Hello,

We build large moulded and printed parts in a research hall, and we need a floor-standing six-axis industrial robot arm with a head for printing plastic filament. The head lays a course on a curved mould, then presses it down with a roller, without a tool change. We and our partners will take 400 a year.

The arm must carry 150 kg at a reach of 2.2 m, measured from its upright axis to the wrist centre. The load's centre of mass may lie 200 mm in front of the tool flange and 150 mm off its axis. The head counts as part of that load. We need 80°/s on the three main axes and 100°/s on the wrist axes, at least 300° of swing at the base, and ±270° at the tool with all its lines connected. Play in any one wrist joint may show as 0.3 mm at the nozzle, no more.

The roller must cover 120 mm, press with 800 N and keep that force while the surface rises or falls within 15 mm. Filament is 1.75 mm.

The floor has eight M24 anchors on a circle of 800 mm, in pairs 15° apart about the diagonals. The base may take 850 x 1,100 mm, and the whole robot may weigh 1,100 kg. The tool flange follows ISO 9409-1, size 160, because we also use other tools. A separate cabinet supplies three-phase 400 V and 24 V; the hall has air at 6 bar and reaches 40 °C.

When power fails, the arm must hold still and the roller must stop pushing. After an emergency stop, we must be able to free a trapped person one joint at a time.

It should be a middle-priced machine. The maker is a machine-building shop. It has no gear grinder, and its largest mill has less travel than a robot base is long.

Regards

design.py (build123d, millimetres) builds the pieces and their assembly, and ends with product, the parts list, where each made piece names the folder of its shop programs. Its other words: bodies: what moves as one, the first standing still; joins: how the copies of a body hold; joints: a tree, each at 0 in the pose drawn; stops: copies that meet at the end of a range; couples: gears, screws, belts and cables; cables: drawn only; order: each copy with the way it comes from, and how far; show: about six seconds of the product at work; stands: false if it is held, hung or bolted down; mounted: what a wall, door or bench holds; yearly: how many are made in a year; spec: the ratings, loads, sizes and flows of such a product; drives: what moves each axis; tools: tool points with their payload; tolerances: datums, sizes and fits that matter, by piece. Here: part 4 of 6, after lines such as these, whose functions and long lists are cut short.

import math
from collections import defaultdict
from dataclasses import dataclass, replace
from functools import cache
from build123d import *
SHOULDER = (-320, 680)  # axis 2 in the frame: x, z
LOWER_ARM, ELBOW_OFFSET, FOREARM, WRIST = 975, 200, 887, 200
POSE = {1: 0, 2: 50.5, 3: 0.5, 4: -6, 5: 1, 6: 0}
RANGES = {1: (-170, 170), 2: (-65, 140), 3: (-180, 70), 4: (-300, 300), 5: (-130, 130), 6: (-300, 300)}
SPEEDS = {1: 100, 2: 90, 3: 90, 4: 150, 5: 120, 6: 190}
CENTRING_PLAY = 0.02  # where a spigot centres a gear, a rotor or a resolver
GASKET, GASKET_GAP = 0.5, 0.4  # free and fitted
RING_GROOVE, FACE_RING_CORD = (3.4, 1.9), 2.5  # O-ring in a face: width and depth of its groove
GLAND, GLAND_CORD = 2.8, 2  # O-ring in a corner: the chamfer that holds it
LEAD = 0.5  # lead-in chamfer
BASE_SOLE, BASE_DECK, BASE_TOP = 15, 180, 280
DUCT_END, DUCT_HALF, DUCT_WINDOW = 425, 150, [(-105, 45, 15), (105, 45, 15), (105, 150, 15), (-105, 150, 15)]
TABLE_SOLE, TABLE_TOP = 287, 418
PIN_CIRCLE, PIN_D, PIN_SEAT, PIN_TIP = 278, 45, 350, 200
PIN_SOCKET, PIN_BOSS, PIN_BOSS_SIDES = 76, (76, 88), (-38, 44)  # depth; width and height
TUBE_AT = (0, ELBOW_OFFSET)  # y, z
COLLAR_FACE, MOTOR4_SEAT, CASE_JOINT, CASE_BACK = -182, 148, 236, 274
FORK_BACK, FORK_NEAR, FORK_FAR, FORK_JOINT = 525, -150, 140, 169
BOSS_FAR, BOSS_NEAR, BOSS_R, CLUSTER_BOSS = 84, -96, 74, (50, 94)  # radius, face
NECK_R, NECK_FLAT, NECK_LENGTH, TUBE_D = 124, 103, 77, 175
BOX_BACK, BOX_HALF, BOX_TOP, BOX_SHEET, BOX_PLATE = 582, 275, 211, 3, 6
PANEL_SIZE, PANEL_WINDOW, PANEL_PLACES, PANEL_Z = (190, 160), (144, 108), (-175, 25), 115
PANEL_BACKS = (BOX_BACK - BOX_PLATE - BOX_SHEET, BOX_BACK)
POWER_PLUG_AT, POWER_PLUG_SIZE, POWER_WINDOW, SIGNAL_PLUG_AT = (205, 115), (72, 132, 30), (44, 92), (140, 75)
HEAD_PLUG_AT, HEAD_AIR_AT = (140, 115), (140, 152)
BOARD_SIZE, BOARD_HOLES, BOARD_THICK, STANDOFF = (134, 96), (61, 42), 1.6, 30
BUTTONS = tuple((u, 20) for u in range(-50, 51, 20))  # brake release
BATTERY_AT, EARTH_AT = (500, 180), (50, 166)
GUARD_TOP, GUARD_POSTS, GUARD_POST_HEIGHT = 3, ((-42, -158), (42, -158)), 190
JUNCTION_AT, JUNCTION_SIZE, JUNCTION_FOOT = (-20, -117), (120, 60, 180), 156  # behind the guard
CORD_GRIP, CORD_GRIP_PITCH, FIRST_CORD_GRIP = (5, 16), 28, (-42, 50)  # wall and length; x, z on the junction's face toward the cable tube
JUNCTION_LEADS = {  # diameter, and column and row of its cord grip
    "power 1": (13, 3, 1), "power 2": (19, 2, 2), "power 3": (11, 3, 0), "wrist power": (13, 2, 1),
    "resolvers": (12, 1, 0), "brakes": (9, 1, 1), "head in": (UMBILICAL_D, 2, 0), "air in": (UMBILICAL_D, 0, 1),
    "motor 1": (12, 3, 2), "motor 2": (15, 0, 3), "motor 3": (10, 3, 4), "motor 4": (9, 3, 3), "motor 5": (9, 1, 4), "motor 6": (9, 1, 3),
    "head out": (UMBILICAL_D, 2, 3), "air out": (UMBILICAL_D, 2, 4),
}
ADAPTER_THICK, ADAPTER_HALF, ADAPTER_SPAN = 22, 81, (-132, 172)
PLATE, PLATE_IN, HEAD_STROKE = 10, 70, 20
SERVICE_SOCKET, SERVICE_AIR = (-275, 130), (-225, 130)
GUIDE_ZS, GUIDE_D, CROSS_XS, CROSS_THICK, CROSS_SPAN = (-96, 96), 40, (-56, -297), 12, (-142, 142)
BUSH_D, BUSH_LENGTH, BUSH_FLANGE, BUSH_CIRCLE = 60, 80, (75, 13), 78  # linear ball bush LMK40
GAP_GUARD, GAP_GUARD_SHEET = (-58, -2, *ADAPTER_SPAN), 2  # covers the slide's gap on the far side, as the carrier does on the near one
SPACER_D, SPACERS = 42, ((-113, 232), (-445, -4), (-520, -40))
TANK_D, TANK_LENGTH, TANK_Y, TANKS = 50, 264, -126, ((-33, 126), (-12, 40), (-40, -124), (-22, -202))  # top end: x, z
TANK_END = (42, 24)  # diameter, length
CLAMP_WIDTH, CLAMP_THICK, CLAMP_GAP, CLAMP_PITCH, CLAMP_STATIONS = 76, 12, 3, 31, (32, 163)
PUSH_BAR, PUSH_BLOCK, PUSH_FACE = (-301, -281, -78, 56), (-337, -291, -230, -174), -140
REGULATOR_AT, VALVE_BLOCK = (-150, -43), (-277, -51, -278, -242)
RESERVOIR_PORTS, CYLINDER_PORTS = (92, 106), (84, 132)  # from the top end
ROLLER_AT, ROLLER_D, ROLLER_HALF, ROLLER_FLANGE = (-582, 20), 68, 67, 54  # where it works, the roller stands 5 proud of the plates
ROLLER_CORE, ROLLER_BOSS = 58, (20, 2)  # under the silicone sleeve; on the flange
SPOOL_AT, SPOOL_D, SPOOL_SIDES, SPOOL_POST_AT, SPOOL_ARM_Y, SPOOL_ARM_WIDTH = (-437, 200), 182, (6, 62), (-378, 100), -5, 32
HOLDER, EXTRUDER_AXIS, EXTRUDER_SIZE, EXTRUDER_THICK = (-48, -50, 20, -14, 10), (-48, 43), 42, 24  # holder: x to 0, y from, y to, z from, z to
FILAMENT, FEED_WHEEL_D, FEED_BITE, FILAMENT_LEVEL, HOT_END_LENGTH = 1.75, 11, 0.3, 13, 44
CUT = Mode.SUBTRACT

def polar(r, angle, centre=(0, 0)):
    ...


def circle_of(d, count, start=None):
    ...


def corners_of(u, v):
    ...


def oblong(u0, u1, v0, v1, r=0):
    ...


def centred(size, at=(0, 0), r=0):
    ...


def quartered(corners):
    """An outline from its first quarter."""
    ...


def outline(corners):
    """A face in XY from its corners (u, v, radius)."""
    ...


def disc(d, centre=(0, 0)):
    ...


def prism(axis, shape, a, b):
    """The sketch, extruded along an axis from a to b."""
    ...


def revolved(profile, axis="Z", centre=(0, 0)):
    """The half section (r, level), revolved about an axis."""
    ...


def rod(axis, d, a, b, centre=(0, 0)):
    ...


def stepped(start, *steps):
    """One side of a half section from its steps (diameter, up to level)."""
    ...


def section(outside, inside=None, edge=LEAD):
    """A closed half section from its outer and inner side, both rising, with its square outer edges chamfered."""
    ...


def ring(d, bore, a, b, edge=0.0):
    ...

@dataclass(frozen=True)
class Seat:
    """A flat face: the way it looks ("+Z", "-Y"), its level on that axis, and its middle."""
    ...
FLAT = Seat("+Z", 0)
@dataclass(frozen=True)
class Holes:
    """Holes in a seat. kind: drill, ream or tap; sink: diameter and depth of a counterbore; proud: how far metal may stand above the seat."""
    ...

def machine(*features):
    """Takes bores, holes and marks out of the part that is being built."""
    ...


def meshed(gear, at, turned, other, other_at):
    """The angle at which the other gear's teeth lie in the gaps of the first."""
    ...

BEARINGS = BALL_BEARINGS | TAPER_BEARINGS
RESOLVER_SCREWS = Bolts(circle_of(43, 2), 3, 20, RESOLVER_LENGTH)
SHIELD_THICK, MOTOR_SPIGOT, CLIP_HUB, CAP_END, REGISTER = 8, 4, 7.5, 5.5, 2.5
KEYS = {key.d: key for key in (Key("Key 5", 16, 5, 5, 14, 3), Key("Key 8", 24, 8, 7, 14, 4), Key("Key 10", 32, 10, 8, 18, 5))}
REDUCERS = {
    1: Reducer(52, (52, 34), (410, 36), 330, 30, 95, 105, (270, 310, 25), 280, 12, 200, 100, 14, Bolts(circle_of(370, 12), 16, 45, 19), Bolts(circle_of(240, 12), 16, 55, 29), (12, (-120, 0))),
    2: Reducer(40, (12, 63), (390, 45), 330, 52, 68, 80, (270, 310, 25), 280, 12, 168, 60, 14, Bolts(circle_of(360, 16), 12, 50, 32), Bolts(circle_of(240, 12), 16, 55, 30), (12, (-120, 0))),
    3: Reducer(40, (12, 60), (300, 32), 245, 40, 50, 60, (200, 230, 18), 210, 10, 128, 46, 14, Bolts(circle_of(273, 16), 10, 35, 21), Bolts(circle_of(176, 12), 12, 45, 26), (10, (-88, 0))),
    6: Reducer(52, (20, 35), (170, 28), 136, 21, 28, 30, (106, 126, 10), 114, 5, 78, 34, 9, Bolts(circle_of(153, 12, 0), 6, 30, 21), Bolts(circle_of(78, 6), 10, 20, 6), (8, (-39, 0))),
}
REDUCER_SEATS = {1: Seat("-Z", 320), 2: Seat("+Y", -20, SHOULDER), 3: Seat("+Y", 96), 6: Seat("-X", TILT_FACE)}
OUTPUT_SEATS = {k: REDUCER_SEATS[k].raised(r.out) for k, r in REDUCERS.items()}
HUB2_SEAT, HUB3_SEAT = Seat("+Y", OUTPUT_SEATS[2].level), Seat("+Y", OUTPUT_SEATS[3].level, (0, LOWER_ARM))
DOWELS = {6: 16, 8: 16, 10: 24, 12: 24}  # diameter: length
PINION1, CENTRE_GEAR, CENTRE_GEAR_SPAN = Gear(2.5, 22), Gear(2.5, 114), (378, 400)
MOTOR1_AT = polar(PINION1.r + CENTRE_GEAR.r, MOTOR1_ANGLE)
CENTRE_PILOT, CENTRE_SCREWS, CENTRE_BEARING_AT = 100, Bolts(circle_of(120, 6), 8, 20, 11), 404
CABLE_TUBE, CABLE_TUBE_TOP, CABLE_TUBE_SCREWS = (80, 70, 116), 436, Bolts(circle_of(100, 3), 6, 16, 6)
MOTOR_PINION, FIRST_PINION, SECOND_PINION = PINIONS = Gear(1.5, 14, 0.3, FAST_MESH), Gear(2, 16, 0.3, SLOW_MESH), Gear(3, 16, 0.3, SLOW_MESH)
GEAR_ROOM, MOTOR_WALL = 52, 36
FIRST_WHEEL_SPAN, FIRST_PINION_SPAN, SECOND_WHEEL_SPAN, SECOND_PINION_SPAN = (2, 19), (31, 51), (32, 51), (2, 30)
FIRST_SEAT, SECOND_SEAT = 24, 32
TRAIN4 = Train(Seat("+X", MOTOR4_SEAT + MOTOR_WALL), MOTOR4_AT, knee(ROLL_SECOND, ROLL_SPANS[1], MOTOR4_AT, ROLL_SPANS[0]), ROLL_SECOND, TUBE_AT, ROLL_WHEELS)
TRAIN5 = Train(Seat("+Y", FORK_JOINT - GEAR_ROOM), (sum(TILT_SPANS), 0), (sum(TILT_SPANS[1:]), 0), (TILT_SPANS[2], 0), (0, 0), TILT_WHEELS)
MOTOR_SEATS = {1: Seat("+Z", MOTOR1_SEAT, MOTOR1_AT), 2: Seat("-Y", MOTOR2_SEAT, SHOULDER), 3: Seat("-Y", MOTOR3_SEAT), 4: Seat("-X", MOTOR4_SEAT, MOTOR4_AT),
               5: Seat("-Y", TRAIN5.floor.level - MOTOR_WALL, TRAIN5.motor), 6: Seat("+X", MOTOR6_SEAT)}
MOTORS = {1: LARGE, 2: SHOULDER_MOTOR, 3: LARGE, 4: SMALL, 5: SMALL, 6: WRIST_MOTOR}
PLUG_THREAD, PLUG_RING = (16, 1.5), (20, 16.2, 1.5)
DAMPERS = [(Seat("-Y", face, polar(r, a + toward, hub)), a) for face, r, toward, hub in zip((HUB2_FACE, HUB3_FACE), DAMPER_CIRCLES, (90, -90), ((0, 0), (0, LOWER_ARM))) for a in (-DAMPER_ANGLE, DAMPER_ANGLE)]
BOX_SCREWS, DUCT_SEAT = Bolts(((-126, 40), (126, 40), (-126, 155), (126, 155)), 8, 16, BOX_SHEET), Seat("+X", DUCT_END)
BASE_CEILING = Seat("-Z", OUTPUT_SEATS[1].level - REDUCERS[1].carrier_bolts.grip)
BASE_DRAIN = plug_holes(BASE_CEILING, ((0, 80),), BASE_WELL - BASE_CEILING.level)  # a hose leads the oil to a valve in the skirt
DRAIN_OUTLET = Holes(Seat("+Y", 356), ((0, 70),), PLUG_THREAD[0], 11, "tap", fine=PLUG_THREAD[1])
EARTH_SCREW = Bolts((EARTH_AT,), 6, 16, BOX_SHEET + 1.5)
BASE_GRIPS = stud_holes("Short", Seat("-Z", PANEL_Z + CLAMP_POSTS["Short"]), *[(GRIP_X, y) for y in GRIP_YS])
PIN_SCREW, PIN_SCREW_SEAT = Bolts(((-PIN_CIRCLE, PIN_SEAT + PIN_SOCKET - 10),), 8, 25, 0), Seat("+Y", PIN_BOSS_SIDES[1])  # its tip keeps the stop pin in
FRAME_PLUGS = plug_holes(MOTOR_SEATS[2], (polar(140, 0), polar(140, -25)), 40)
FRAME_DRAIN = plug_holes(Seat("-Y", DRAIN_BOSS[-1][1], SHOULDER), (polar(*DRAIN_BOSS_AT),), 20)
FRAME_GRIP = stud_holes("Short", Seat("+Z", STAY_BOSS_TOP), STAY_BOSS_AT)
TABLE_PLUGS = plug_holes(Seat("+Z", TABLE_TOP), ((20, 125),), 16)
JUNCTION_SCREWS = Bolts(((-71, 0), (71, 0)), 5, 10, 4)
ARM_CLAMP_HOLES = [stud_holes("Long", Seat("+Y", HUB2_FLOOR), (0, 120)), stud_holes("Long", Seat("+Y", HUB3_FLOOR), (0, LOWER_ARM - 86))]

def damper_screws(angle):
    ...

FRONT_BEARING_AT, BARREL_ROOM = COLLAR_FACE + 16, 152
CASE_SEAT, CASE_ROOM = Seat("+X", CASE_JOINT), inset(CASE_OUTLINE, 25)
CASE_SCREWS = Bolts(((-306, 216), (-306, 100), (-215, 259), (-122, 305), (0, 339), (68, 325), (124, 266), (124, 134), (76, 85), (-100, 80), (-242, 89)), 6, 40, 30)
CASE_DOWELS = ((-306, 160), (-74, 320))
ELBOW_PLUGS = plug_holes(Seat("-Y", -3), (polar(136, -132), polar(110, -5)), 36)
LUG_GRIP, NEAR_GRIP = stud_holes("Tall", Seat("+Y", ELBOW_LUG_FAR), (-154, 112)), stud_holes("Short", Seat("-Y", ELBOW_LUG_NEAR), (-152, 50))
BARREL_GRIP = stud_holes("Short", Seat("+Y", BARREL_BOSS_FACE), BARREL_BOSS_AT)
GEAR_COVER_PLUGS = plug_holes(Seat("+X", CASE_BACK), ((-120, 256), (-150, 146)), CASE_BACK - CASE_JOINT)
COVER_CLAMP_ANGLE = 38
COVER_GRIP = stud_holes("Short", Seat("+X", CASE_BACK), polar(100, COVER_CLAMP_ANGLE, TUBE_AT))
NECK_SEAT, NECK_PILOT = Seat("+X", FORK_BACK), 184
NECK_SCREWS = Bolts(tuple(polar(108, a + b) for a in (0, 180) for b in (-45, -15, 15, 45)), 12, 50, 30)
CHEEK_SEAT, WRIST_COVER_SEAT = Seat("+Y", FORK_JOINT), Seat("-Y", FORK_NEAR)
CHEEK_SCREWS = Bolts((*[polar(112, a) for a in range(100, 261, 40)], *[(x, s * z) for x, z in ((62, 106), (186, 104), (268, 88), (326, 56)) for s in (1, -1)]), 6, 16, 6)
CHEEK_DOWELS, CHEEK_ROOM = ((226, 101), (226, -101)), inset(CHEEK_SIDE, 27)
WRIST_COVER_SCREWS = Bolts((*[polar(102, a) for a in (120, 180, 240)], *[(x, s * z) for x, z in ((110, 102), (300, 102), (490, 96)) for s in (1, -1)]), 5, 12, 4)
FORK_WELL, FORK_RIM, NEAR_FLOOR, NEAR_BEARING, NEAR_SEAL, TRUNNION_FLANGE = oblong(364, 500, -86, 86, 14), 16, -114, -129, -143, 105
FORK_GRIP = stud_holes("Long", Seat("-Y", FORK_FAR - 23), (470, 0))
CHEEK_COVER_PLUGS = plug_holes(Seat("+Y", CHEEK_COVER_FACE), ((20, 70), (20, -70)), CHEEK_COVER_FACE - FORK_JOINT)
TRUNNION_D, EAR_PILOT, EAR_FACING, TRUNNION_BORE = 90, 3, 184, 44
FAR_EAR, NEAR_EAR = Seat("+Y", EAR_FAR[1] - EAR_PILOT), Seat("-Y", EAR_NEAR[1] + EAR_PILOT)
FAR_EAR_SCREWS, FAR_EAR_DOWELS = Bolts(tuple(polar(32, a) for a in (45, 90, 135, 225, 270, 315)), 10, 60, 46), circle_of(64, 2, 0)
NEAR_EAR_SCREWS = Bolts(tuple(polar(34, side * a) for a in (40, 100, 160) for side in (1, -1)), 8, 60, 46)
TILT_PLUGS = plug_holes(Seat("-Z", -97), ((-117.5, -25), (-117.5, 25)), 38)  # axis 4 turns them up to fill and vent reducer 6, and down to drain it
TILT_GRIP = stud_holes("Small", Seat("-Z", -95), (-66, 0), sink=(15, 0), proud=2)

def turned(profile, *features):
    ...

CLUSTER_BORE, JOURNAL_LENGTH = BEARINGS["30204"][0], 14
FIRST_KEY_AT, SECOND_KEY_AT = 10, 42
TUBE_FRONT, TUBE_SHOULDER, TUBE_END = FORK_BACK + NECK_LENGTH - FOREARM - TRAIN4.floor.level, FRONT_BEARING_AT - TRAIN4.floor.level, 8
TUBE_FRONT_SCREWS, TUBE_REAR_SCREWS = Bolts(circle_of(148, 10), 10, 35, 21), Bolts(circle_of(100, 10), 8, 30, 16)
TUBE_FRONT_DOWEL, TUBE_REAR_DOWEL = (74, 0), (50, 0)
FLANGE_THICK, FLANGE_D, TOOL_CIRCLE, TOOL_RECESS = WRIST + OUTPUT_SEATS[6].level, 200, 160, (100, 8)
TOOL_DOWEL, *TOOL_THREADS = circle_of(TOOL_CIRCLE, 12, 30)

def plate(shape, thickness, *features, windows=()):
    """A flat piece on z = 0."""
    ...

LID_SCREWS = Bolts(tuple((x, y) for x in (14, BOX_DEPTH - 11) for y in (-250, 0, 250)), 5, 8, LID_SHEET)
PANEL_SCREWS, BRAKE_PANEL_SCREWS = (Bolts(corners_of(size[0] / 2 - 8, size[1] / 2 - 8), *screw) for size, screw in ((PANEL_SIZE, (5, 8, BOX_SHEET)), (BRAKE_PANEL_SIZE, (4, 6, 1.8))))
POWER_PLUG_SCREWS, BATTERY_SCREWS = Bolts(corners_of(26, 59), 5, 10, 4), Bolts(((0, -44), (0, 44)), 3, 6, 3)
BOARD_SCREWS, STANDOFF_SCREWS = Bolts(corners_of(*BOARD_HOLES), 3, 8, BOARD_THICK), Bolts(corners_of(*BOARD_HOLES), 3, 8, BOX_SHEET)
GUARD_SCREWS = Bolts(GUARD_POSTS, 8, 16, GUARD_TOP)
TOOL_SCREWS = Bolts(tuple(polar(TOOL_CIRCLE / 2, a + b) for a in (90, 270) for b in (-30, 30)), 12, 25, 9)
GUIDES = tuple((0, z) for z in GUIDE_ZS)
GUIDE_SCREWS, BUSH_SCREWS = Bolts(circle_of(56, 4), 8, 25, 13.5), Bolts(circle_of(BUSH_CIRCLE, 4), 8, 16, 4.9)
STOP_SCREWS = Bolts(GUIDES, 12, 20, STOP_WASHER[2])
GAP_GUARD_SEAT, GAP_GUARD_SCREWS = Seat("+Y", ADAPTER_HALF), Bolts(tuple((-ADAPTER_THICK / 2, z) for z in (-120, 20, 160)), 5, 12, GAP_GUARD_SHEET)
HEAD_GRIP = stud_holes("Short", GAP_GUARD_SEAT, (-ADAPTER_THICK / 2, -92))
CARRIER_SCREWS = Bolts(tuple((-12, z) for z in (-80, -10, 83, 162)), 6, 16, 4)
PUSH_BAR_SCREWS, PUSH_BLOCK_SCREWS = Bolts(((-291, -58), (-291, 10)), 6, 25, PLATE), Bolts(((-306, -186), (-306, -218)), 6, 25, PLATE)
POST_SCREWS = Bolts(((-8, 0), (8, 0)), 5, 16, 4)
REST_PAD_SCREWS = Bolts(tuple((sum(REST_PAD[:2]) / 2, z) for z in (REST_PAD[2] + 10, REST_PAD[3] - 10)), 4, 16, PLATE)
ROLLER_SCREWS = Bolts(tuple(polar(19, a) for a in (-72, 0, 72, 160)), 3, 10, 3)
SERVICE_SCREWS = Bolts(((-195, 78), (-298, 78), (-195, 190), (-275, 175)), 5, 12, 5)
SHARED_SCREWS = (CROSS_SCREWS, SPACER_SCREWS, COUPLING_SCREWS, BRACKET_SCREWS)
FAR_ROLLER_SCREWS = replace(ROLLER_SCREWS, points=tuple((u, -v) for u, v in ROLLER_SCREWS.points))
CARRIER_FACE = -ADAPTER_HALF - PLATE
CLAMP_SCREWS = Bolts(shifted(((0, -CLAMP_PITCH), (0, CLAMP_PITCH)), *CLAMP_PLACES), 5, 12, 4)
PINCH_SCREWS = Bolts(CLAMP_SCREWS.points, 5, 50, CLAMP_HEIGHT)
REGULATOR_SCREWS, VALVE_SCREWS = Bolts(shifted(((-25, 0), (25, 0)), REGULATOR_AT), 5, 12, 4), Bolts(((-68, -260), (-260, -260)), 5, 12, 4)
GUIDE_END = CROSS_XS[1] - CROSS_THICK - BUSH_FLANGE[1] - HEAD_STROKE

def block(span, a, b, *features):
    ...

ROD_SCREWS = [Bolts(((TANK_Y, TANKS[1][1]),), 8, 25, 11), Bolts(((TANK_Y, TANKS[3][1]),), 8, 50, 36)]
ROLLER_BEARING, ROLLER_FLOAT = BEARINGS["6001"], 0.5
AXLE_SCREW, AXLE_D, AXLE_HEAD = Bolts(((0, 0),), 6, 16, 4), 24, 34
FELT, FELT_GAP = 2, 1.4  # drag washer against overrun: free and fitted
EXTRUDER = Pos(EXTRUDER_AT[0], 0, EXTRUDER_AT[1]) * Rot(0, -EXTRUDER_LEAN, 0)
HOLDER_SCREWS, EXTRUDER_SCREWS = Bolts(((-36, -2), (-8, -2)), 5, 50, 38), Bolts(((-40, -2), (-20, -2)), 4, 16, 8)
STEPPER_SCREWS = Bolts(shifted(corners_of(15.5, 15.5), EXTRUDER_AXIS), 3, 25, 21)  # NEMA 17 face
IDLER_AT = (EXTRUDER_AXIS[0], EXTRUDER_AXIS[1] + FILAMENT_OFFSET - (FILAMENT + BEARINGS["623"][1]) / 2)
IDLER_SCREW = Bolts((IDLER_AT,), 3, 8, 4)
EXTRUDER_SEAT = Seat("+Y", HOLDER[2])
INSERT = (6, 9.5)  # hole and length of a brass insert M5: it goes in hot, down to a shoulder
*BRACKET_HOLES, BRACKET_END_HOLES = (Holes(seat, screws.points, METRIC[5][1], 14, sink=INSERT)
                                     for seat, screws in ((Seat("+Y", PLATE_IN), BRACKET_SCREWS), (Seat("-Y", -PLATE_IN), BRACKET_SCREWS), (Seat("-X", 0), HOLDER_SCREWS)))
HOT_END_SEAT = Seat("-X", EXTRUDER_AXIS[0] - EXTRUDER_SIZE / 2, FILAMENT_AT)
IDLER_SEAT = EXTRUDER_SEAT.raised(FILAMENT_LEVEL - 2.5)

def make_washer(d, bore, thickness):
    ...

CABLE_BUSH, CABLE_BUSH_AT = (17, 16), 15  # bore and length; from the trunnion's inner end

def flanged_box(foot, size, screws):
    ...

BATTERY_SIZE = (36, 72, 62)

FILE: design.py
def make_battery():
    return flanged_box((BATTERY_SIZE[0] + 4, 102), BATTERY_SIZE, BATTERY_SCREWS)


def cord_grip(lead):
    """The lead's diameter, and x, z of its grip on the junction."""
    d, *cell = JUNCTION_LEADS[lead]
    return d, tuple(first + k * CORD_GRIP_PITCH for first, k in zip(FIRST_CORD_GRIP, cell))


def make_junction():
    """Each lead has a split grip, and is laid in with its plugs on. The plugs stand behind the cover, which faces the guard"""
    face, (wall, length) = JUNCTION_SIZE[1] / 2, CORD_GRIP
    with BuildPart() as junction:
        add(flanged_box((JUNCTION_FOOT, JUNCTION_SIZE[1]), JUNCTION_SIZE, JUNCTION_SCREWS))
        add([rod("Y", d + 2 * wall, face, face + length, at) for d, at in map(cord_grip, JUNCTION_LEADS)])
    return junction.part


PISTON_D, PISTON_ROD, ROD_OUT = 40, 16, 5
RETURN_SPRING = (37.2, 30.8, 107)  # outside, inside, length at full stroke; 18 coils of 3.2 wire pull 200 N at rest and 230 N there
ROD_THREAD = Holes(Seat("+Z", TANK_LENGTH + ROD_OUT), ((0, 0),), 8, 18, "tap")
REGULATOR_THREADS = Holes(Seat("-Z", 0), ((-25, 0), (25, 0)), 5, 10, "tap")
VALVE_THREADS = Holes(Seat("+Y", CARRIER_FACE), VALVE_SCREWS.points, 5, 10, "tap")
STEPPER_THREADS = Holes(FLAT, corners_of(15.5, 15.5), 3, 5, "tap")


def tank_ports(stations):
    return Holes(Seat("+X", TANK_D / 2), tuple((0, z) for z in stations), 4, 8)


def make_air_reservoir():
    with BuildPart() as tank:
        add(turned(section(stepped(0, TANK_END, (TANK_D, TANK_LENGTH)), edge=1), tank_ports(RESERVOIR_PORTS)))
        add(rod("Z", TANK_D - 5, TANK_END[1] + 6, TANK_LENGTH - 8), mode=CUT)
    return tank.part


def make_cylinder_barrel():
    return turned(section(stepped(0, TANK_END, (TANK_D, TANK_LENGTH)), stepped(0, (0, TANK_END[1] + 6), (PISTON_D, TANK_LENGTH - 30), (PISTON_ROD + 0.06, TANK_LENGTH)), 1), tank_ports(CYLINDER_PORTS))


def make_cylinder_rod():
    """The return spring round it is drawn as a band, at its length at full stroke."""
    with BuildPart() as piston:
        add(turned(section(stepped(90, (PISTON_D - 0.1, 106), (PISTON_ROD, ROD_THREAD.seat.level))), ROD_THREAD))
        add(revolved(ring(*RETURN_SPRING[:2], 105, 106 + RETURN_SPRING[2])))
    return piston.part


def make_regulator():
    return turned(section(stepped(0, (78, 10)) + stepped(50, (60, 59)), edge=1), REGULATOR_THREADS)


def make_valve_terminal():
    return block(VALVE_BLOCK, CARRIER_FACE - 69, CARRIER_FACE, VALVE_THREADS)


def make_guide_bush():
    """The flange seats on z = 0."""
    side, thick = BUSH_FLANGE
    with BuildPart() as bush:
        add(plate(centred((side, side), r=12), thick, BUSH_SCREWS.clear(FLAT, thick), windows=[disc(BUSH_D - 4)]))
        add(turned(ring(BUSH_D - CENTRING_PLAY, GUIDE_D, thick - BUSH_LENGTH, thick, LEAD)))
    return bush.part


def make_roller_sleeve():
    return turned(ring(ROLLER_D, ROLLER_CORE, -ROLLER_HALF, ROLLER_HALF))


def make_spool():
    near, far = SPOOL_SIDES
    return turned(section(stepped(near - 0.95, (40, near), (SPOOL_D, near + 3), (SPOOL_D - 30, far - 3), (SPOOL_D, far)), stepped(near - 0.95, (AXLE_D + 0.3, far))))


def d_shaft(d):
    return disc(d) - outline(oblong(d / 2 - 0.5, d, -d, d))


def make_stepper_case():
    with BuildPart() as case:
        extrude(outline(quartered([(21, 17), (17, 21)])), -40)
        Cylinder(11, 4)
        add(revolved(section(stepped(-36, (5.06, -30.1), (22.4, -9.9), (5.06, 3)), edge=0)), mode=CUT)
        machine(STEPPER_THREADS)
    return case.part


def make_stepper_shaft():
    with BuildPart() as shaft:
        add(turned(section(stepped(-35, (5, -30), (22, -10), (5, 5)), edge=0)))
        extrude(d_shaft(5), 22, dir=(0, 0, 1))
    return shaft.part


def make_feed_wheel():
    return plate(disc(FEED_WHEEL_D), 12, windows=[d_shaft(4.98)])


def make_threaded_insert():
    """Its knurl, 0.4 larger than the hole, melts into the wall and is left off"""
    return turned(ring(INSERT[0], 5, -INSERT[1], 0))


def make_idler_washer():
    return make_washer(5, 3.1, 0.5)


HEATER_BLOCK, HEAT_BREAK_NECK = (21, 34), (2.5, 3)  # the neck passes 1.6 W at 210 C, which leaves the extruder body at 45 C
HOT_END_THREAD = Holes(Seat("-Z", HEATER_BLOCK[0]), ((0, 0),), 6, 6, "tap")


def make_heat_break():
    start, end = HEATER_BLOCK[0], HEATER_BLOCK[0] + HOT_END_THREAD.depth
    return turned(section(stepped(-6, (6, 0), (8, 4), (5, start - HEAT_BREAK_NECK[1]), (HEAT_BREAK_NECK[0], start), (6, end)), stepped(-6, (2, end)), 0))

def make_hot_end():
    with BuildPart() as hot:
        add(turned([(1, HEATER_BLOCK[1]), (4, HEATER_BLOCK[1]), (4, 39), (0.6, HOT_END_LENGTH), (0.2, HOT_END_LENGTH), (1, 40)]))
        add(prism("Z", oblong(-8, 8, -10, 10, 1), *HEATER_BLOCK) - rod("Z", 2, 0, 40))
        add(rod("Y", 6, -24, 0, (4.5, sum(HEATER_BLOCK) / 2)))
        add(rod("Y", 3, -42, -24, (4.5, sum(HEATER_BLOCK) / 2)))
        machine(HOT_END_THREAD)
    return hot.part


# ================================================================ assembly
BASE = Pos()
FRAME = Rot(0, 0, POSE[1])
LOWER = FRAME * Pos(SHOULDER[0], 0, SHOULDER[1]) * Rot(0, -POSE[2], 0)
ELBOW = LOWER * Pos(0, 0, LOWER_ARM) * Rot(0, -POSE[3], 0)
FORK = ELBOW * Pos(-FOREARM, 0, ELBOW_OFFSET) * Rot(-POSE[4], 0, 0)
TILT = FORK * Rot(0, -POSE[5], 0)
HEAD = TILT * Pos(-WRIST, 0, 0) * Rot(-POSE[6], 0, 0)
LINKS = {"base": BASE, "frame": FRAME, "lower arm": LOWER, "elbow": ELBOW, "fork": FORK, "tilt": TILT, "flange": HEAD, "slide": HEAD}
OVER, IN_GLAND = Rot(180, 0, 0), GLAND * (1 - math.sqrt(0.5))

PLACES, BODIES, SCREWS = defaultdict(list), defaultdict(list, base=[]), {}
JOINS, JOINTS, COUPLES, DRIVES = [], [], [], []


def xyz(vector):
    return [round(c, 6) + 0.0 for c in vector]


def up(place, sense=1):
    return place.z_axis.direction * sense


def fit(name, place, body):
    PLACES[name].append(place)
    BODIES[body].append(f"{name}-{len(PLACES[name])}")
    return BODIES[body][-1]


def hinge(name, on, place, moves=None, **more):
    JOINTS.append({"name": name, "type": "hinge", "on": on, "moves": moves or name, "at": xyz(place.position), "axis": xyz(up(place)), **more})
    return name


def couple(follows, drive, ratio, *between, **more):
    COUPLES.append({"follows": follows, "drive": drive, "ratio": ratio, "between": list(between), **more})


class Bench:
    """A group of pieces, in the order in which they go together. A piece comes along its own z unless a way is given."""

    def __init__(self, name, body):
        self.name, self.body, self.steps = name, body, []

    def step(self, copies, way, travel):
        self.steps.append({"put": copies, "from": xyz(way), "travel": travel} if any("put" in step for step in self.steps) else {"put": copies})

    def sideways(self, move):
        """The last pieces get to the start of their straight way from the side."""
        step = self.steps[-1]
        step["path"] = [xyz(Vector(step.pop("from")) * step.pop("travel")), xyz(move)]

    def put(self, name, place, way=1, travel=60, body=None, **joins):
        copy = fit(name, place, body or self.body)
        self.step([copy], way if isinstance(way, Vector) else up(place, way), travel)
        JOINS.extend([copy, other, how] for how, other in joins.items())
        return copy

    def put_all(self, name, places, way=1, travel=40, body=None, **joins):
        copies = [fit(name, place, body or self.body) for place in places]
        self.step(copies, way if isinstance(way, Vector) else up(places[0], way), travel)
        JOINS.extend([copy, other, how] for how, other in joins.items() for copy in copies)
        return copies

    def take(self, group, way, travel):
        self.steps.append({"group": group.name, "steps": group.steps})
        self.step([f"@{group.name}"], way, travel)

    def screw(self, bolts, link, seat, kind="Screw", body=None, travel=0):
        name = f"{kind} M{bolts.size}x{bolts.length}"
        SCREWS[name] = bolts.size, bolts.length
        return self.put_all(name, [link * seat.place(*p, bolts.grip) for p in bolts.points], travel=travel or bolts.length + 2, body=body)

    def dowel(self, link, seat, d, *points, into, body=None):
        # The pins are m6 in reamed holes, and are drawn at their nominal size
        self.put_all(f"Dowel {d}", [link * seat.place(*p, -DOWELS[d] / 2) for p in points], travel=DOWELS[d], body=body, press=into)

    def plug(self, link, holes):
        for name, above in (("Sealing ring", 0), ("Oil plug", PLUG_RING[2])):
            self.put_all(name, [link * holes.seat.place(*p, above - holes.sink[1]) for p in holes.points], travel=20)

    def grip(self, kind, link, holes, turn=0, body=None):
        self.put_all(f"{kind} harness clamp", [link * holes.seat.place(*p) * Rot(0, 0, turn) for p in holes.points], travel=170, body=body)

    def key(self, shaft, key, at, body=None):
        self.put(key.name, shaft * Plane((key.d / 2 - key.depth, 0, at), (0, 0, 1), (1, 0, 0)).location, travel=10, body=body)

    def bearing(self, name, place, outer, inner, way=1, travel=60):
        rings = [fit(f"Bearing {name} outer", place, outer), fit(f"Bearing {name} inner", place, inner)]
        self.step(rings, up(place, way), travel)
        return rings

    def cup(self, name, place, housing):
        self.put(f"Bearing {name} outer", place, travel=90, press=housing)

    def cone(self, name, place, shaft, way=-1, travel=90, body=None):
        """Cones go on warm."""
        self.put(f"Bearing {name} inner", place, way, travel, body, press=shaft)


RATINGS = {1: (4400, 8800), 2: (8500, 17000), 3: (3700, 9000), 4: (800, 1800), 5: (800, 1800), 6: (410, 1000)}  # N m at the joint: rated, peak
SOCKET_AIM = {1: 180, 2: 0, 3: 180, 4: 0, 5: 0, 6: 180}
MOTOR_PLACES, MOTOR_OUTLETS = {}, {}


def build_motor(axis, link, turn=0.0, gear=None):
    """Bearings and gear are pressed on while both ends of the shaft can be backed; flange and housing go on hot."""
    m, seat = MOTORS[axis], LINKS[link] * MOTOR_SEATS[axis].place()
    at, spun, rotor = seat * Rot(0, 0, SOCKET_AIM[axis]), seat * Rot(0, 0, turn), hinge(f"rotor {axis}", link, seat)
    rear, resolver = Pos(0, 0, m.body), Pos(0, 0, m.body + m.brake[1])
    front = Bench(f"flange of motor {axis}", link)
    flange = front.put(f"{m.name} motor flange", at)
    front.put(f"Seal {m.front[0]}", at * Pos(0, 0, m.front_at - 2) * OVER, -1, press=flange)
    runner = Bench(f"runner of motor {axis}", rotor)
    shaft = runner.put(m.shaft_name, spun)
    nose = runner.bearing(m.bearings[0], at * Pos(0, 0, m.front_at), link, rotor, -1, 90)
    runner.take(front, up(at, -1), 100)
    runner.put(f"Circlip {m.front[1]}", at * Pos(0, 0, m.plate + MOTOR_SPIGOT + 0.1), travel=m.body + 60, body=link, snap=flange)
    magnets = runner.put(f"{m.long_name} rotor", spun, travel=m.body + 10, glue=shaft)
    tail = runner.bearing(m.bearings[1], at * Pos(0, 0, m.rear_at), link, rotor, travel=80)
    JOINS.extend([[nose[0], flange, "press"], [nose[1], shaft, "press"], [tail[1], shaft, "press"]])
    if m.nose:
        runner.key(spun, KEYS[m.nose[0]], m.nose_key_at)
        runner.put(*gear or (f"Reducer {axis} input gear", LINKS[link] * REDUCER_SEATS[axis].place()), up(at, -1), press=shaft)
    back = Bench(f"shield of motor {axis}", link)
    back.put(f"{m.name} motor shield", at * rear)
    back.put(f"Wave washer {m.rear[1]}", at * Pos(0, 0, m.rear_at + m.rear[2]), -1)
    back.put(f"Seat O-ring {m.rear[1]}", at * Pos(0, 0, m.rear_at + m.rear[2] / 2), -1)
    motor = Bench(f"motor {axis}", link)
    housing = motor.put(f"{m.long_name} motor housing", at)
    stator = motor.put(f"{m.long_name} stator", at, -1, m.body, press=housing)
    motor.take(runner, up(at, -1), m.body + 60)
    motor.screw(m.flange_screws, at, Seat("-Z", m.plate))
    motor.take(back, up(at), 80)
    motor.key(spun, m.brake_key, m.brake_key_at, rotor)
    motor.step([fit(f"{m.long_name} brake body", at * rear, link), fit(f"{m.long_name} brake disc", spun * rear, rotor)], up(at), 60)
    motor.screw(m.brake_screws, at * rear, FLAT)
    motor.step([fit("Resolver stator", at * resolver, link), fit("Resolver rotor", spun * resolver, rotor)], up(at), 30)
    JOINS.append([BODIES[rotor][-1], shaft, "glue"])
    motor.screw(RESOLVER_SCREWS, at * resolver, FLAT)
    lid = Bench(f"cap of motor {axis}", link)
    lid.put(f"{m.name} motor cap", at * rear)
    socket = at * rear * m.socket_seat.place() * Rot(0, 0, 90 if axis == 4 else -90)
    lid.put(f"{m.name} motor socket", socket, travel=15)
    MOTOR_PLACES[axis], MOTOR_OUTLETS[axis] = (link, at), socket * Plane((m.socket[1], 0, m.socket[2]), z_dir=(1, 0, 0)).location
    motor.take(lid, up(at), m.cap)
    motor.screw(m.cap_screws, at * rear, FLAT.raised(-SHIELD_THICK), "Painted screw")
    motor.put(f"{m.name} motor O-ring", at * Pos(0, 0, RING_GROOVE[1] / 2), -1)
    DRIVES.append({"joint": f"axis {axis}", "by": [stator, magnets], "rated": RATINGS[axis][0], "peak": RATINGS[axis][1], "speed": SPEEDS[axis], "brake": True})
    return motor, shaft


def mount_motor(bench, axis, motor):
    link = LINKS[motor.body]
    bench.take(motor, up(link * MOTOR_SEATS[axis].place()), 300 if axis > 4 else 160 if axis in (2, 3) else 70)
    bench.screw(MOTORS[axis].mount, link, MOTOR_SEATS[axis], "Painted screw", motor.body)


def build_reducer(axis, held, output, driver):
    """The case lies in the link that is held, and the carrier is bolted to the other; its dowel is pressed in on the bench."""
    r, name, sense = REDUCERS[axis], f"Reducer {axis}", -1 if axis == 2 else 1
    at, facing = LINKS[held] * REDUCER_SEATS[axis].place(), 1 if axis == 1 else -1
    out, throw = at * Rot(0, 0, sense * POSE[axis]), -r.pins * sense * POSE[axis]
    case, carrier, gear = fit(f"{name} case", at, held), fit(f"{name} carrier", out, output), f"{name} input gear-1"
    unit = [case, carrier, *[fit(f"{name} main bearing", at * Pos(0, 0, z), held) for z in (-r.back, r.room[1])], fit(f"{name} seal", at * Pos(0, 0, r.top) * OVER, held)]
    if axis == 1:  # the other input gears come loose, and go in on their motors
        unit.append(fit(f"{name} input gear", at, driver))
    cranks = []
    for k, p in enumerate(circle_of(r.crank_circle, 3, 0), 1):
        body = hinge(f"crank {axis}{'abc'[k - 1]}", output, out * Pos(*p, 0))
        cranks.append(fit(f"{name} crank", out * Pos(*p, 0) * Rot(0, 0, throw), body))
        couple(body, driver, -r.pins / r.ratio * facing, cranks[-1], gear, unit=True)
    for letter, side, turn in (("a", 90, Pos()), ("b", -90, OVER)):
        middle = out * Pos(*polar(r.eccentric, throw + side), sum(r.room) / 2)
        body = hinge(f"disc {axis}{letter}", f"crank {axis}a", middle * Pos(r.crank_circle / 2, 0, 0))
        unit.append(fit(f"{name} disc", middle * turn, body))
        couple(body, f"axis {axis}", r.pins * sense, unit[-1], case, unit=True)
    couple(driver, f"axis {axis}", r.ratio * sense * facing, gear, carrier, unit=True)
    reducer = Bench(f"reducer {axis}", held)
    reducer.step(unit + cranks, up(at), 0)
    reducer.dowel(out, Seat("+Z", r.out), *r.dowel, into=carrier, body=output)
    reducer.put(f"Case O-ring {r.body}", at * Pos(0, 0, -12), -1, 110)
    return reducer


def mount_reducer(bench, axis, reducer):
    link = LINKS[reducer.body]
    bench.take(reducer, up(link * REDUCER_SEATS[axis].place()), 230)
    bench.screw(REDUCERS[axis].case_bolts, link, REDUCER_SEATS[axis], "Painted screw", reducer.body)


def sunk(name, link, seat, centre=(0, 0)):
    """The place of a taper bearing that lies flush under a seat."""
    return link * seat.place(*centre, -BEARINGS[name][2])


def seat_cups(bench, train, seat, housing):
    for centre in (train.first, train.second):
        bench.cup("30204", sunk("30204", LINKS[bench.body], seat, centre), housing)


def mount_train(bench, axis, train, kind, output):
    """Both clusters get their cones on the press, and are lowered into their cups in mesh; gives the motor, its pinion turned into mesh."""
    link, angle, driven, ratio, before = LINKS[bench.body], -POSE[axis], f"axis {axis}", 1, (train.wheels[2], train.out)
    gears = Bench(f"{kind} gear set", bench.body)
    beside = ((link * train.floor.place(*train.first)).position - (link * train.floor.place(*train.second)).position).normalized()
    for name, pinion, wheel, centre, seat, key, side in (("Second", SECOND_PINION, train.wheels[1], train.second, SECOND_SEAT, SECOND_KEY_AT, 1),
                                                         ("First", FIRST_PINION, train.wheels[0], train.first, FIRST_SEAT, FIRST_KEY_AT, -1)):
        angle = meshed(*before, angle, pinion, centre)
        at = link * train.floor.place(*centre) * Rot(0, 0, angle)
        body = hinge(f"{name.lower()} cluster {axis}", bench.body, at)
        cluster = Bench(f"{name.lower()} {kind} cluster", body)
        shaft = cluster.put(f"{name} pinion shaft", at)
        cluster.key(at, KEYS[seat], key)
        couple(body, driven, ratio * before[0].teeth / pinion.teeth, shaft, output)
        output, driven, ratio, before = cluster.put(f"{name} {kind} wheel", at, side, press=shaft), body, -1, (wheel, centre)
        cluster.cone("30204", sunk("30204", link, train.floor, centre), shaft)
        cluster.put(f"Shim {CLUSTER_BORE}", link * train.floor.place(*centre, GEAR_ROOM))
        cluster.cone("30204", sunk("30204", link, train.floor.raised(GEAR_ROOM + GASKET_GAP).flipped(), centre), shaft)
        gears.take(cluster, beside, 40)
    bench.take(gears, up(link * train.floor.place()), 80)
    motor, shaft = build_motor(axis, bench.body, -meshed(*before, angle, MOTOR_PINION, train.motor))
    couple(f"rotor {axis}", driven, before[0].teeth / MOTOR_PINION.teeth, shaft, output)
    return motor


DRAIN_ELBOW = BASE_CEILING.place(*BASE_DRAIN.points[0], PLUG_RING[2] - BASE_DRAIN.sink[1]) * Rot(0, 0, -90)
DRAIN_VALVE = DRAIN_OUTLET.seat.place(*DRAIN_OUTLET.points[0])


def build_base():
    base = Bench("base", "base")
    base.put("Base", BASE)
    base.put("Cable tube O-ring", BASE_CEILING.place(above=-IN_GLAND), travel=200)
    base.put("Cable tube", Pos(0, 0, BASE_CEILING.level), -1, 440)
    base.screw(CABLE_TUBE_SCREWS, BASE, BASE_CEILING)
    base.put("Sealing ring", DRAIN_ELBOW * Pos(0, 0, -PLUG_RING[2]))
    base.put("Drain elbow", DRAIN_ELBOW)
    base.put("Drain valve", DRAIN_VALVE)
    for kind, p in zip(("Wide", "Short"), BASE_GRIPS.points):
        base.grip(kind, BASE, replace(BASE_GRIPS, points=(p,)), 90)
    base.put("Base O-ring", Pos(0, 0, OUTPUT_SEATS[1].level - RING_GROOVE[1] / 2), travel=230)
    return base


def build_panel(name, board, seat, buttons=()):
    panel = Bench(name.lower(), "base")
    panel.put(name, seat.place())
    if buttons:
        panel.put_all("Brake button", [seat.place(*p, BOX_SHEET) for p in buttons])
    panel.put_all("Standoff", [seat.flipped().place(*p) for p in STANDOFF_SCREWS.points])
    panel.screw(STANDOFF_SCREWS, BASE, seat)
    panel.put(board, seat.flipped().place(above=STANDOFF))
    panel.screw(BOARD_SCREWS, BASE, seat.flipped().raised(STANDOFF))
    return panel


def mount_rear_box(robot):
    box, at, back = Bench("rear box", "base"), Pos(DUCT_END, 0, 0), Seat("+X", BOX_BACK)
    wall = box.put("Box wall", at)
    box.put("Box floor", at * Pos(0, 0, BASE_SOLE), -1, 10, weld=wall)
    box.put("Box rim", at * Pos(0, 0, BOX_TOP - BOX_PLATE), 1, 10, weld=wall)
    box.put("Box back", back.place(above=-BOX_PLATE), weld=wall)
    robot.take(box, back.out, 40)
    robot.screw(BOX_SCREWS, BASE, DUCT_SEAT, travel=60)
    robot.sideways(up(BASE, 220))
    robot.put("Earth lug", DUCT_SEAT.place(*EARTH_AT, BOX_SHEET))
    robot.sideways(up(BASE, 220))
    robot.screw(EARTH_SCREW, BASE, DUCT_SEAT, BRIGHT, travel=60)
    robot.sideways(up(BASE, 220))
    battery = Seat("+Z", BASE_SOLE + BOX_SHEET, BATTERY_AT)
    robot.put("Battery", battery.place(), travel=200)
    robot.screw(BATTERY_SCREWS, BASE, battery)
    robot.put("Power connector", back.place(*POWER_PLUG_AT))
    robot.screw(POWER_PLUG_SCREWS, BASE, replace(back, centre=POWER_PLUG_AT))
    robot.put_all("Round socket", [back.place(*p) for p in (SIGNAL_PLUG_AT, HEAD_PLUG_AT)])
    robot.put("Air coupling", back.place(*HEAD_AIR_AT))
    brakes, boards = (Seat("+X", x, (y, PANEL_Z)) for x, y in zip(PANEL_BACKS, PANEL_PLACES))
    robot.take(build_panel("Brake panel", "Brake board", brakes, BUTTONS), Vector(-1, 1, 0).normalized(), 64)
    robot.sideways(up(BASE, 220))
    robot.screw(BRAKE_PANEL_SCREWS, BASE, brakes.raised(BOX_SHEET))
    robot.put("Brake cover", back.place(*brakes.centre))
    robot.take(build_panel("Board panel", "Measurement board", boards), back.out, 60)
    for seat in (brakes, boards):
        robot.screw(PANEL_SCREWS, BASE, replace(seat, level=BOX_BACK), "Painted screw")
    robot.put("Box lid", at * Pos(0, 0, BOX_TOP))
    robot.screw(LID_SCREWS, at, Seat("+Z", BOX_TOP), "Painted screw")


def build_frame():
    centre = hinge("centre gear", "frame", FRAME * REDUCER_SEATS[1].place())
    reducer = build_reducer(1, "frame", "base", centre)
    wheel = reducer.put("Centre gear", FRAME * Pos(0, 0, CENTRE_GEAR_SPAN[0]), body=centre)
    reducer.screw(CENTRE_SCREWS, FRAME, Seat("+Z", CENTRE_GEAR_SPAN[0]), body=centre)
    JOINS.append([reducer.bearing("61818", FRAME * Pos(0, 0, CENTRE_BEARING_AT), "frame", centre)[1], "Reducer 1 input gear-1", "press"])
    frame = Bench("frame", "frame")
    casting = frame.put("Frame", FRAME)
    frame.put("Seal 80", FRAME * Pos(0, 0, CENTRE_BEARING_AT + 25) * OVER, 1, 150, press=casting)
    mount_reducer(frame, 1, reducer)
    frame.put("Stop pin", FRAME * Pos(-PIN_CIRCLE, 0, PIN_SEAT), -1, PIN_SOCKET + 5)
    frame.screw(PIN_SCREW, FRAME, PIN_SCREW_SEAT)
    turn = meshed(CENTRE_GEAR, (0, 0), 0, PINION1, MOTOR1_AT)
    motor, _ = build_motor(1, "frame", turn, ("Turntable pinion", FRAME * Pos(*MOTOR1_AT, CENTRE_GEAR_SPAN[0]) * Rot(0, 0, turn)))
    couple("rotor 1", centre, CENTRE_GEAR.teeth / PINION1.teeth, "Turntable pinion-1", wheel)
    mount_motor(frame, 1, motor)
    mount_reducer(frame, 2, build_reducer(2, "frame", "lower arm", "rotor 2"))
    mount_motor(frame, 2, build_motor(2, "frame")[0])
    for plugs in (FRAME_PLUGS, FRAME_DRAIN, TABLE_PLUGS):
        frame.plug(FRAME, plugs)
    frame.grip("Short", FRAME, FRAME_GRIP)
    junction = Seat("+Z", TABLE_TOP, JUNCTION_AT)
    frame.put("Harness junction", FRAME * junction.place(), travel=280)
    frame.screw(JUNCTION_SCREWS, FRAME, junction)
    frame.put_all("Guard post", [FRAME * Seat("-Z", TABLE_TOP).place(*p) for p in GUARD_POSTS], -1)
    guard, top = Bench("guard", "frame"), Seat("+Z", TABLE_TOP + GUARD_POST_HEIGHT)
    guard.put("Guard top", FRAME * top.place(), weld=guard.put("Harness guard", FRAME * Pos(0, 0, TABLE_TOP)))
    frame.take(guard, -FRAME.y_axis.direction, 150)
    frame.screw(GUARD_SCREWS, FRAME, top, "Painted screw")
    return frame


def build_lower_arm():
    arm = Bench("lower arm", "lower arm")
    arm.put("Lower arm", LOWER)
    for seat, angle in DAMPERS:
        arm.put("Damper", LOWER * seat.place() * Rot(0, 0, angle))
        arm.screw(damper_screws(angle), LOWER, seat)
    return arm


def build_tilt():
    tilt, joint = Bench("tilt", "tilt"), Seat("-X", FLANGE_THICK)
    tilt.put("Tilt housing", TILT)
    mount_reducer(tilt, 6, build_reducer(6, "tilt", "flange", "rotor 6"))
    mount_motor(tilt, 6, build_motor(6, "tilt")[0])
    tilt.plug(TILT, TILT_PLUGS)
    tilt.grip("Small", TILT, TILT_GRIP, 90)
    tilt.put("Tool flange", HEAD * joint.place(above=FLANGE_THICK), body="flange")
    tilt.screw(REDUCERS[6].carrier_bolts, HEAD, joint, body="flange")
    return tilt


FRONT_BEARING, REAR_BEARING = sunk("32928", ELBOW, Seat("-X", FRONT_BEARING_AT), TUBE_AT), sunk("32924", ELBOW, TRAIN4.floor, TUBE_AT)


def build_wrist():
    wrist, far, near = Bench("wrist", "fork"), sunk("32918", FORK, TRAIN5.floor), sunk("32918", FORK, Seat("-Y", NEAR_BEARING))
    fork = wrist.put("Wrist fork", FORK)
    for seal, bearing in ((Seat("+Y", BOSS_FAR), far), (Seat("-Y", BOSS_NEAR), near)):
        wrist.put("Seal 90", FORK * seal.place(above=1), travel=90, press=fork)
        wrist.cup("32918", bearing, fork)
    wrist.take(build_tilt(), -FORK.x_axis.direction, 260)
    wrist.dowel(TILT, FAR_EAR, 10, *FAR_EAR_DOWELS, into="Tilt housing-1", body="tilt")
    seat_cups(wrist, TRAIN5, TRAIN5.floor, fork)
    driven, hollow = Bench("far trunnion", "tilt"), Bench("near trunnion", "tilt")
    wheel = driven.put("Tilt output wheel", TILT * TRAIN5.floor.place())
    driven.cone("32918", far, wheel)
    wrist.take(driven, FORK.y_axis.direction, 100)
    wrist.screw(FAR_EAR_SCREWS, TILT, FAR_EAR, body="tilt")
    wrist.put("End cap seal", TILT * TRAIN5.floor.place(above=SECOND_PINION_SPAN[1] - 1), body="tilt", press=wheel)
    trunnion = hollow.put("Hollow trunnion", TILT * NEAR_EAR.place())
    hollow.put(f"Shim {TRUNNION_D}", TILT * Seat("-Y", NEAR_BEARING).place(), -1)
    hollow.cone("32918", near, trunnion)
    wrist.take(hollow, -FORK.y_axis.direction, 70)
    wrist.screw(NEAR_EAR_SCREWS, TILT, NEAR_EAR, body="tilt")
    wrist.put("Cable bush", TILT * NEAR_EAR.place(above=CABLE_BUSH_AT), body="tilt", press=trunnion)
    wrist.put("Seal 105", FORK * Seat("+Y", NEAR_SEAL).place(above=1), -1, press=fork)
    cover, shut = Bench("cheek cover", "fork"), FORK * Pos(0, GASKET_GAP, 0)
    seat_cups(cover, TRAIN5, CHEEK_SEAT.raised(GASKET_GAP).flipped(), cover.put("Cheek cover", shut))
    motor = mount_train(wrist, 5, TRAIN5, "tilt", wheel)
    wrist.dowel(FORK, CHEEK_SEAT, 6, *CHEEK_DOWELS, into=fork)
    wrist.put("Cheek cover gasket", FORK * CHEEK_SEAT.raised(GASKET).flipped().place(), -1)
    wrist.take(cover, FORK.y_axis.direction, 30)
    wrist.screw(CHEEK_SCREWS, shut, CHEEK_SEAT, "Painted screw")
    wrist.plug(shut, CHEEK_COVER_PLUGS)
    mount_motor(wrist, 5, motor)
    wrist.grip("Long", FORK, FORK_GRIP, 90)
    wrist.put("Wrist cover", FORK, -FORK.y_axis.direction)
    wrist.screw(WRIST_COVER_SCREWS, FORK, WRIST_COVER_SEAT, "Painted screw")
    tube, mouth = Bench("tube", "fork"), Seat("-X", FORK_BACK + NECK_LENGTH)
    shaft = tube.put("Arm tube", FORK * TRAIN4.floor.place(above=FOREARM))
    tube.put("Seal 175", ELBOW * Seat("+X", COLLAR_FACE + 1, TUBE_AT).place(), travel=380, body="elbow", press="Elbow housing-1")  # rides in on the tube, and is driven home after it
    tube.cone("32928", FRONT_BEARING, shaft, travel=380)
    tube.dowel(FORK, mouth, 10, TUBE_FRONT_DOWEL, into=shaft)
    tube.put("Wrist neck", FORK * NECK_SEAT.place(), -1)
    tube.screw(TUBE_FRONT_SCREWS, FORK, mouth)
    wrist.take(tube, FORK.x_axis.direction, 30)
    wrist.screw(NECK_SCREWS, FORK, NECK_SEAT, "Painted screw")
    return wrist


def build_upper_arm():
    arm, end = Bench("upper arm", "elbow"), TRAIN4.floor.raised(FOREARM + TUBE_END)
    housing = arm.put("Elbow housing", ELBOW)
    mount_reducer(arm, 3, build_reducer(3, "elbow", "lower arm", "rotor 3"))
    mount_motor(arm, 3, build_motor(3, "elbow")[0])
    arm.plug(ELBOW, ELBOW_PLUGS)
    arm.cup("32928", FRONT_BEARING, housing)
    arm.cup("32924", REAR_BEARING, housing)
    arm.take(build_wrist(), -ELBOW.x_axis.direction, 400)
    arm.cone("32924", REAR_BEARING, "Arm tube-1", 1, body="fork")
    arm.dowel(FORK, end, 8, TUBE_REAR_DOWEL, into="Arm tube-1", body="fork")
    seat_cups(arm, TRAIN4, TRAIN4.floor, housing)
    arm.put("Shim 120", FORK * end.place(above=-TUBE_END), body="fork")
    arm.put("Arm tube O-ring", FORK * end.place(above=-IN_GLAND), body="fork")
    wheel = arm.put("Roll output wheel", FORK * end.place(above=-TUBE_END), body="fork")
    arm.screw(TUBE_REAR_SCREWS, FORK, end, body="fork")
    cover, shut = Bench("gear cover", "elbow"), ELBOW * Pos(GASKET_GAP, 0, 0)
    lid = cover.put("Gear cover", shut)
    cover.put("Seal 125", shut * CASE_SEAT.flipped().place(*TUBE_AT, -32), press=lid)
    seat_cups(cover, TRAIN4, CASE_SEAT.raised(GASKET_GAP).flipped(), lid)
    motor = mount_train(arm, 4, TRAIN4, "roll", wheel)
    arm.dowel(ELBOW, CASE_SEAT, 6, *CASE_DOWELS, into=housing)
    arm.put("Gear cover gasket", ELBOW * CASE_SEAT.place())
    arm.take(cover, ELBOW.x_axis.direction, 50)
    arm.screw(CASE_SCREWS, shut, CASE_SEAT, "Painted screw")
    arm.plug(shut, GEAR_COVER_PLUGS)
    mount_motor(arm, 4, motor)
    return arm


BRIGHT = "Bright screw"
NEAR, FAR = Seat("-Y", -PLATE_IN), Seat("+Y", PLATE_IN)

def build_head():
    head, inward = Bench("head", "slide"), -HEAD.y_axis.direction
    head.put("Far side plate", HEAD * FAR.flipped().place(above=-PLATE))
    for x, seat in zip(CROSS_XS, (Seat("+X", CROSS_XS[0]), Seat("-X", CROSS_XS[1] - CROSS_THICK))):
        cross = Bench(f"cross plate {-x}", "slide")
        cross.put("Cross plate", HEAD * seat.place(above=-CROSS_THICK))
        for p in GUIDES:
            cross.put("Guide bush", HEAD * seat.place(*p), travel=BUSH_LENGTH)
            cross.screw(BUSH_SCREWS, HEAD, replace(seat, centre=p), BRIGHT)
        head.take(cross, inward, 20)
    head.put_all("Plate spacer", [HEAD * Seat("-Y", 0).place(*p) for p in SPACERS])
    head.put("Coupling block", HEAD, inward)
    bracket = Bench("bracket", "slide")
    printed = bracket.put("Extruder bracket", HEAD)
    for link, holes in ((HEAD, BRACKET_HOLES[0]), (HEAD, BRACKET_HOLES[1]), (HEAD * EXTRUDER, BRACKET_END_HOLES)):
        bracket.put_all("Threaded insert", [link * holes.seat.place(*p) for p in holes.points], press=printed)
    head.take(bracket, inward, 20)
    roller = Bench("roller", hinge("roller", "slide", HEAD * Seat("-Y", 0, ROLLER_AT).place()))
    drum = roller.put("Compaction roller", HEAD * Seat("-Y", 0, ROLLER_AT).place())
    roller.put("Roller sleeve", PLACES["Compaction roller"][0], travel=150, glue=drum)
    for side in (NEAR, FAR):
        JOINS.append([roller.bearing("6001", HEAD * side.place(*ROLLER_AT, ROLLER_HALF - ROLLER_BEARING[2] - PLATE_IN), "roller", "slide")[0], drum, "press"])
    near, outside = Bench("near side", "slide"), NEAR.raised(PLATE).flipped()
    near.put("Near side plate", HEAD * NEAR.place())
    for name, screws in (("Push bar", PUSH_BAR_SCREWS), ("Push block", PUSH_BLOCK_SCREWS)):
        near.put(name, HEAD, inward)
        near.screw(screws, HEAD, outside, BRIGHT)
    near.put("Rest pad", HEAD * NEAR.place(above=PLATE))
    near.screw(REST_PAD_SCREWS, HEAD, outside, BRIGHT)
    for side, screws in ((FAR, FAR_ROLLER_SCREWS), (NEAR, ROLLER_SCREWS)):
        if side is NEAR:
            head.take(roller, inward, 150)
            head.take(near, inward, 20)
        for shared in SHARED_SCREWS:
            head.screw(shared, HEAD, side, BRIGHT)
        head.put("Roller flange", HEAD * side.place(*ROLLER_AT, PLATE))
        head.screw(screws, HEAD, replace(side.raised(PLATE), centre=ROLLER_AT), BRIGHT)
    service = FAR.raised(PLATE + SERVICE_SCREWS.grip)
    head.put("Service plate", HEAD * service.flipped().place(), -1)
    head.screw(SERVICE_SCREWS, HEAD, FAR.raised(PLATE), BRIGHT)
    head.put("Round socket", HEAD * service.place(*SERVICE_SOCKET))
    head.put("Air coupling", HEAD * service.place(*SERVICE_AIR))
    return head


def mount_slide(robot):
    """The adapter goes on the tool flange with its rods, and the slide on the rods."""
    guides, ends, outward = Bench("guides", "flange"), Seat("-X", GUIDE_END), -HEAD.x_axis.direction
    guides.put("Head adapter", HEAD)
    for p in GUIDES:
        guides.put("Guide rod", HEAD * Seat("+X", 0).place(*p), -1)
        guides.screw(GUIDE_SCREWS, HEAD, Seat("+X", -ADAPTER_THICK, p), BRIGHT)
    robot.dowel(HEAD * Seat("-X", 0).place(), FLAT, 12, TOOL_DOWEL, into="Tool flange-1", body="flange")
    robot.take(guides, outward, 40)
    robot.screw(TOOL_SCREWS, HEAD, Seat("-X", 0), BRIGHT, "flange")
    robot.take(build_head(), outward, 340)
    for p in GUIDES:
        robot.put("Stop washer", HEAD * ends.place(*p), travel=30, body="flange")
        robot.sideways(up(HEAD, 3 * p[1]))
        robot.screw(replace(STOP_SCREWS, points=(p,)), HEAD, ends, BRIGHT, "flange", 30)
        robot.sideways(up(HEAD, 3 * p[1]))
    robot.put("Gap guard", HEAD * GAP_GUARD_SEAT.raised(GAP_GUARD_SHEET).flipped().place(), -1, body="flange")
    robot.screw(GAP_GUARD_SCREWS, HEAD, GAP_GUARD_SEAT, BRIGHT, "flange")
    robot.grip("Short", HEAD * Pos(0, GAP_GUARD_SHEET, 0), HEAD_GRIP, -45, "flange")


def build_pneumatics():
    air, face = Bench("pneumatics", "flange"), Seat("-Y", CARRIER_FACE)
    out, along = up(HEAD * face.place()), lambda x, z: HEAD * Seat("-X", x, (TANK_Y, z)).place()
    air.put("Cylinder carrier", HEAD * face.place(above=-PLATE))
    air.put("Pressure regulator", HEAD * face.place(*REGULATOR_AT))
    air.screw(REGULATOR_SCREWS, HEAD, face.flipped(), BRIGHT)
    air.put("Valve terminal", HEAD, out)
    air.screw(VALVE_SCREWS, HEAD, face.flipped(), BRIGHT)
    clamps = lambda *tanks: [along(x - station + CLAMP_THICK / 2, z) * Rot(0, 0, 90) for x, z in tanks for station in CLAMP_STATIONS]
    air.put_all("Cylinder clamp", clamps(*TANKS), out)
    air.screw(CLAMP_SCREWS, HEAD, face.flipped(), BRIGHT)
    for k, (x, z) in enumerate(TANKS):
        parts = [fit(name, along(x, z), body) for name, body in ((("Cylinder barrel", "flange"), ("Cylinder rod", "slide")) if k % 2 else (("Air reservoir", "flange"),))]
        air.step(parts, out, 80)
        air.put_all("Clamp cap", clamps((x, z)), out, clamp=parts[0])
    air.screw(PINCH_SCREWS, HEAD, Seat("-Y", TANK_Y), BRIGHT)
    return air


def build_spool():
    arm, axis = Bench("spool arm", "slide"), HEAD * Seat("+Y", 0, SPOOL_AT).place()
    arm.put("Spool arm", HEAD * Seat("-Y", SPOOL_ARM_Y + PLATE).place())
    arm.put("Spool post", HEAD * Seat("+Y", 0, SPOOL_POST_AT).place(), -1)
    arm.screw(POST_SCREWS, HEAD, Seat("+Y", SPOOL_ARM_Y, SPOOL_POST_AT), BRIGHT)
    arm.put("Filament spool", axis, body=hinge("spool", "slide", axis, holds_by=["Felt washer-1", "Filament spool-1"]))
    arm.put("Felt washer", axis * Pos(0, 0, SPOOL_SIDES[1] + FELT_GAP - FELT))
    arm.put("Spool axle", axis, travel=70)
    arm.screw(AXLE_SCREW, HEAD, Seat("-Y", SPOOL_ARM_Y + PLATE, SPOOL_AT), BRIGHT)
    return arm


def build_extruder():
    extruder, link = Bench("extruder", "slide"), HEAD * EXTRUDER
    motor, idler = link * EXTRUDER_SEAT.place(*EXTRUDER_AXIS), link * IDLER_SEAT.place(*IDLER_AT, 0.5)
    extruder.put("Extruder body", link)
    extruder.step([fit("Stepper case", motor, "slide"), fit("Stepper shaft", motor, hinge("feed", "slide", motor))], up(motor, -1), 30)
    extruder.screw(STEPPER_SCREWS, link, EXTRUDER_SEAT, BRIGHT)
    extruder.put("Feed wheel", motor * Pos(0, 0, FILAMENT_LEVEL - 6), body="feed", press="Stepper shaft-1")
    extruder.put("Idler washer", link * IDLER_SEAT.place(*IDLER_AT))
    extruder.bearing("623", idler, hinge("idler", "slide", idler), "slide")
    extruder.screw(IDLER_SCREW, link, IDLER_SEAT.raised(0.5), BRIGHT)
    extruder.put("Heat break", link * HOT_END_SEAT.place())
    extruder.put("Hot end", link * HOT_END_SEAT.place())
    return extruder


def build_robot():
    names = list(LINKS)
    # The ranges are the robot's own; with this head on, the controller also keeps the head off the fork (axis 5 to 113) and off the base
    for axis, way in zip(POSE, ("+Z", "-Y", "-Y", "-X", "-Y", "-X")):
        hinge(f"axis {axis}", names[axis - 1], LINKS[names[axis]] * Seat(way, 0).place(), names[axis], range=[end - POSE[axis] for end in RANGES[axis]])
    hinge("press", "flange", HEAD * Seat("-X", 0).place(), "slide", type="slide", range=[0, HEAD_STROKE])
    robot = Bench("robot", "base")
    robot.take(build_base(), up(BASE), 0)
    robot.take(build_frame(), up(BASE), 260)
    robot.screw(REDUCERS[1].carrier_bolts, BASE, OUTPUT_SEATS[1])
    robot.take(build_lower_arm(), LOWER.y_axis.direction, 60)
    robot.screw(REDUCERS[2].carrier_bolts, LOWER, HUB2_SEAT, "Painted screw", "lower arm")
    robot.take(build_upper_arm(), -LOWER.y_axis.direction, 90)
    robot.screw(REDUCERS[3].carrier_bolts, LOWER, HUB3_SEAT, "Painted screw", "lower arm")
    for hole in ARM_CLAMP_HOLES:
        robot.grip("Long", LOWER, hole, body="lower arm")
    robot.grip("Tall", ELBOW, LUG_GRIP, math.degrees(math.atan2(*LUG_GRIP.points[0])), "elbow")
    robot.grip("Short", ELBOW, NEAR_GRIP, 45, "elbow")
    robot.grip("Short", ELBOW, BARREL_GRIP, 90, "elbow")
    robot.grip("Short", ELBOW * Pos(GASKET_GAP, 0, 0), COVER_GRIP, COVER_CLAMP_ANGLE + 90, "elbow")
    mount_rear_box(robot)
    mount_slide(robot)
    robot.take(build_pneumatics(), -HEAD.y_axis.direction, 80)
    robot.screw(CARRIER_SCREWS, HEAD, Seat("-Y", -ADAPTER_HALF), BRIGHT, "flange")
    for screws, span in zip(ROD_SCREWS, (PUSH_BAR, PUSH_BLOCK)):
        robot.screw(screws, HEAD, Seat("-X", span[1]), BRIGHT, "slide")
    robot.take(build_spool(), up(HEAD), 200)
    robot.screw(POST_SCREWS, HEAD, replace(NEAR, centre=SPOOL_POST_AT), BRIGHT, "slide")
    robot.put("Extruder holder", HEAD * EXTRUDER, -(HEAD * EXTRUDER).x_axis.direction, 20, "slide")
    robot.screw(HOLDER_SCREWS, HEAD * EXTRUDER, Seat("-X", 0), BRIGHT, "slide")
    robot.take(build_extruder(), up(HEAD * EXTRUDER), 60)
    robot.screw(EXTRUDER_SCREWS, HEAD * EXTRUDER, EXTRUDER_SEAT, BRIGHT, "slide")
    return robot.steps


ORDER = build_robot()
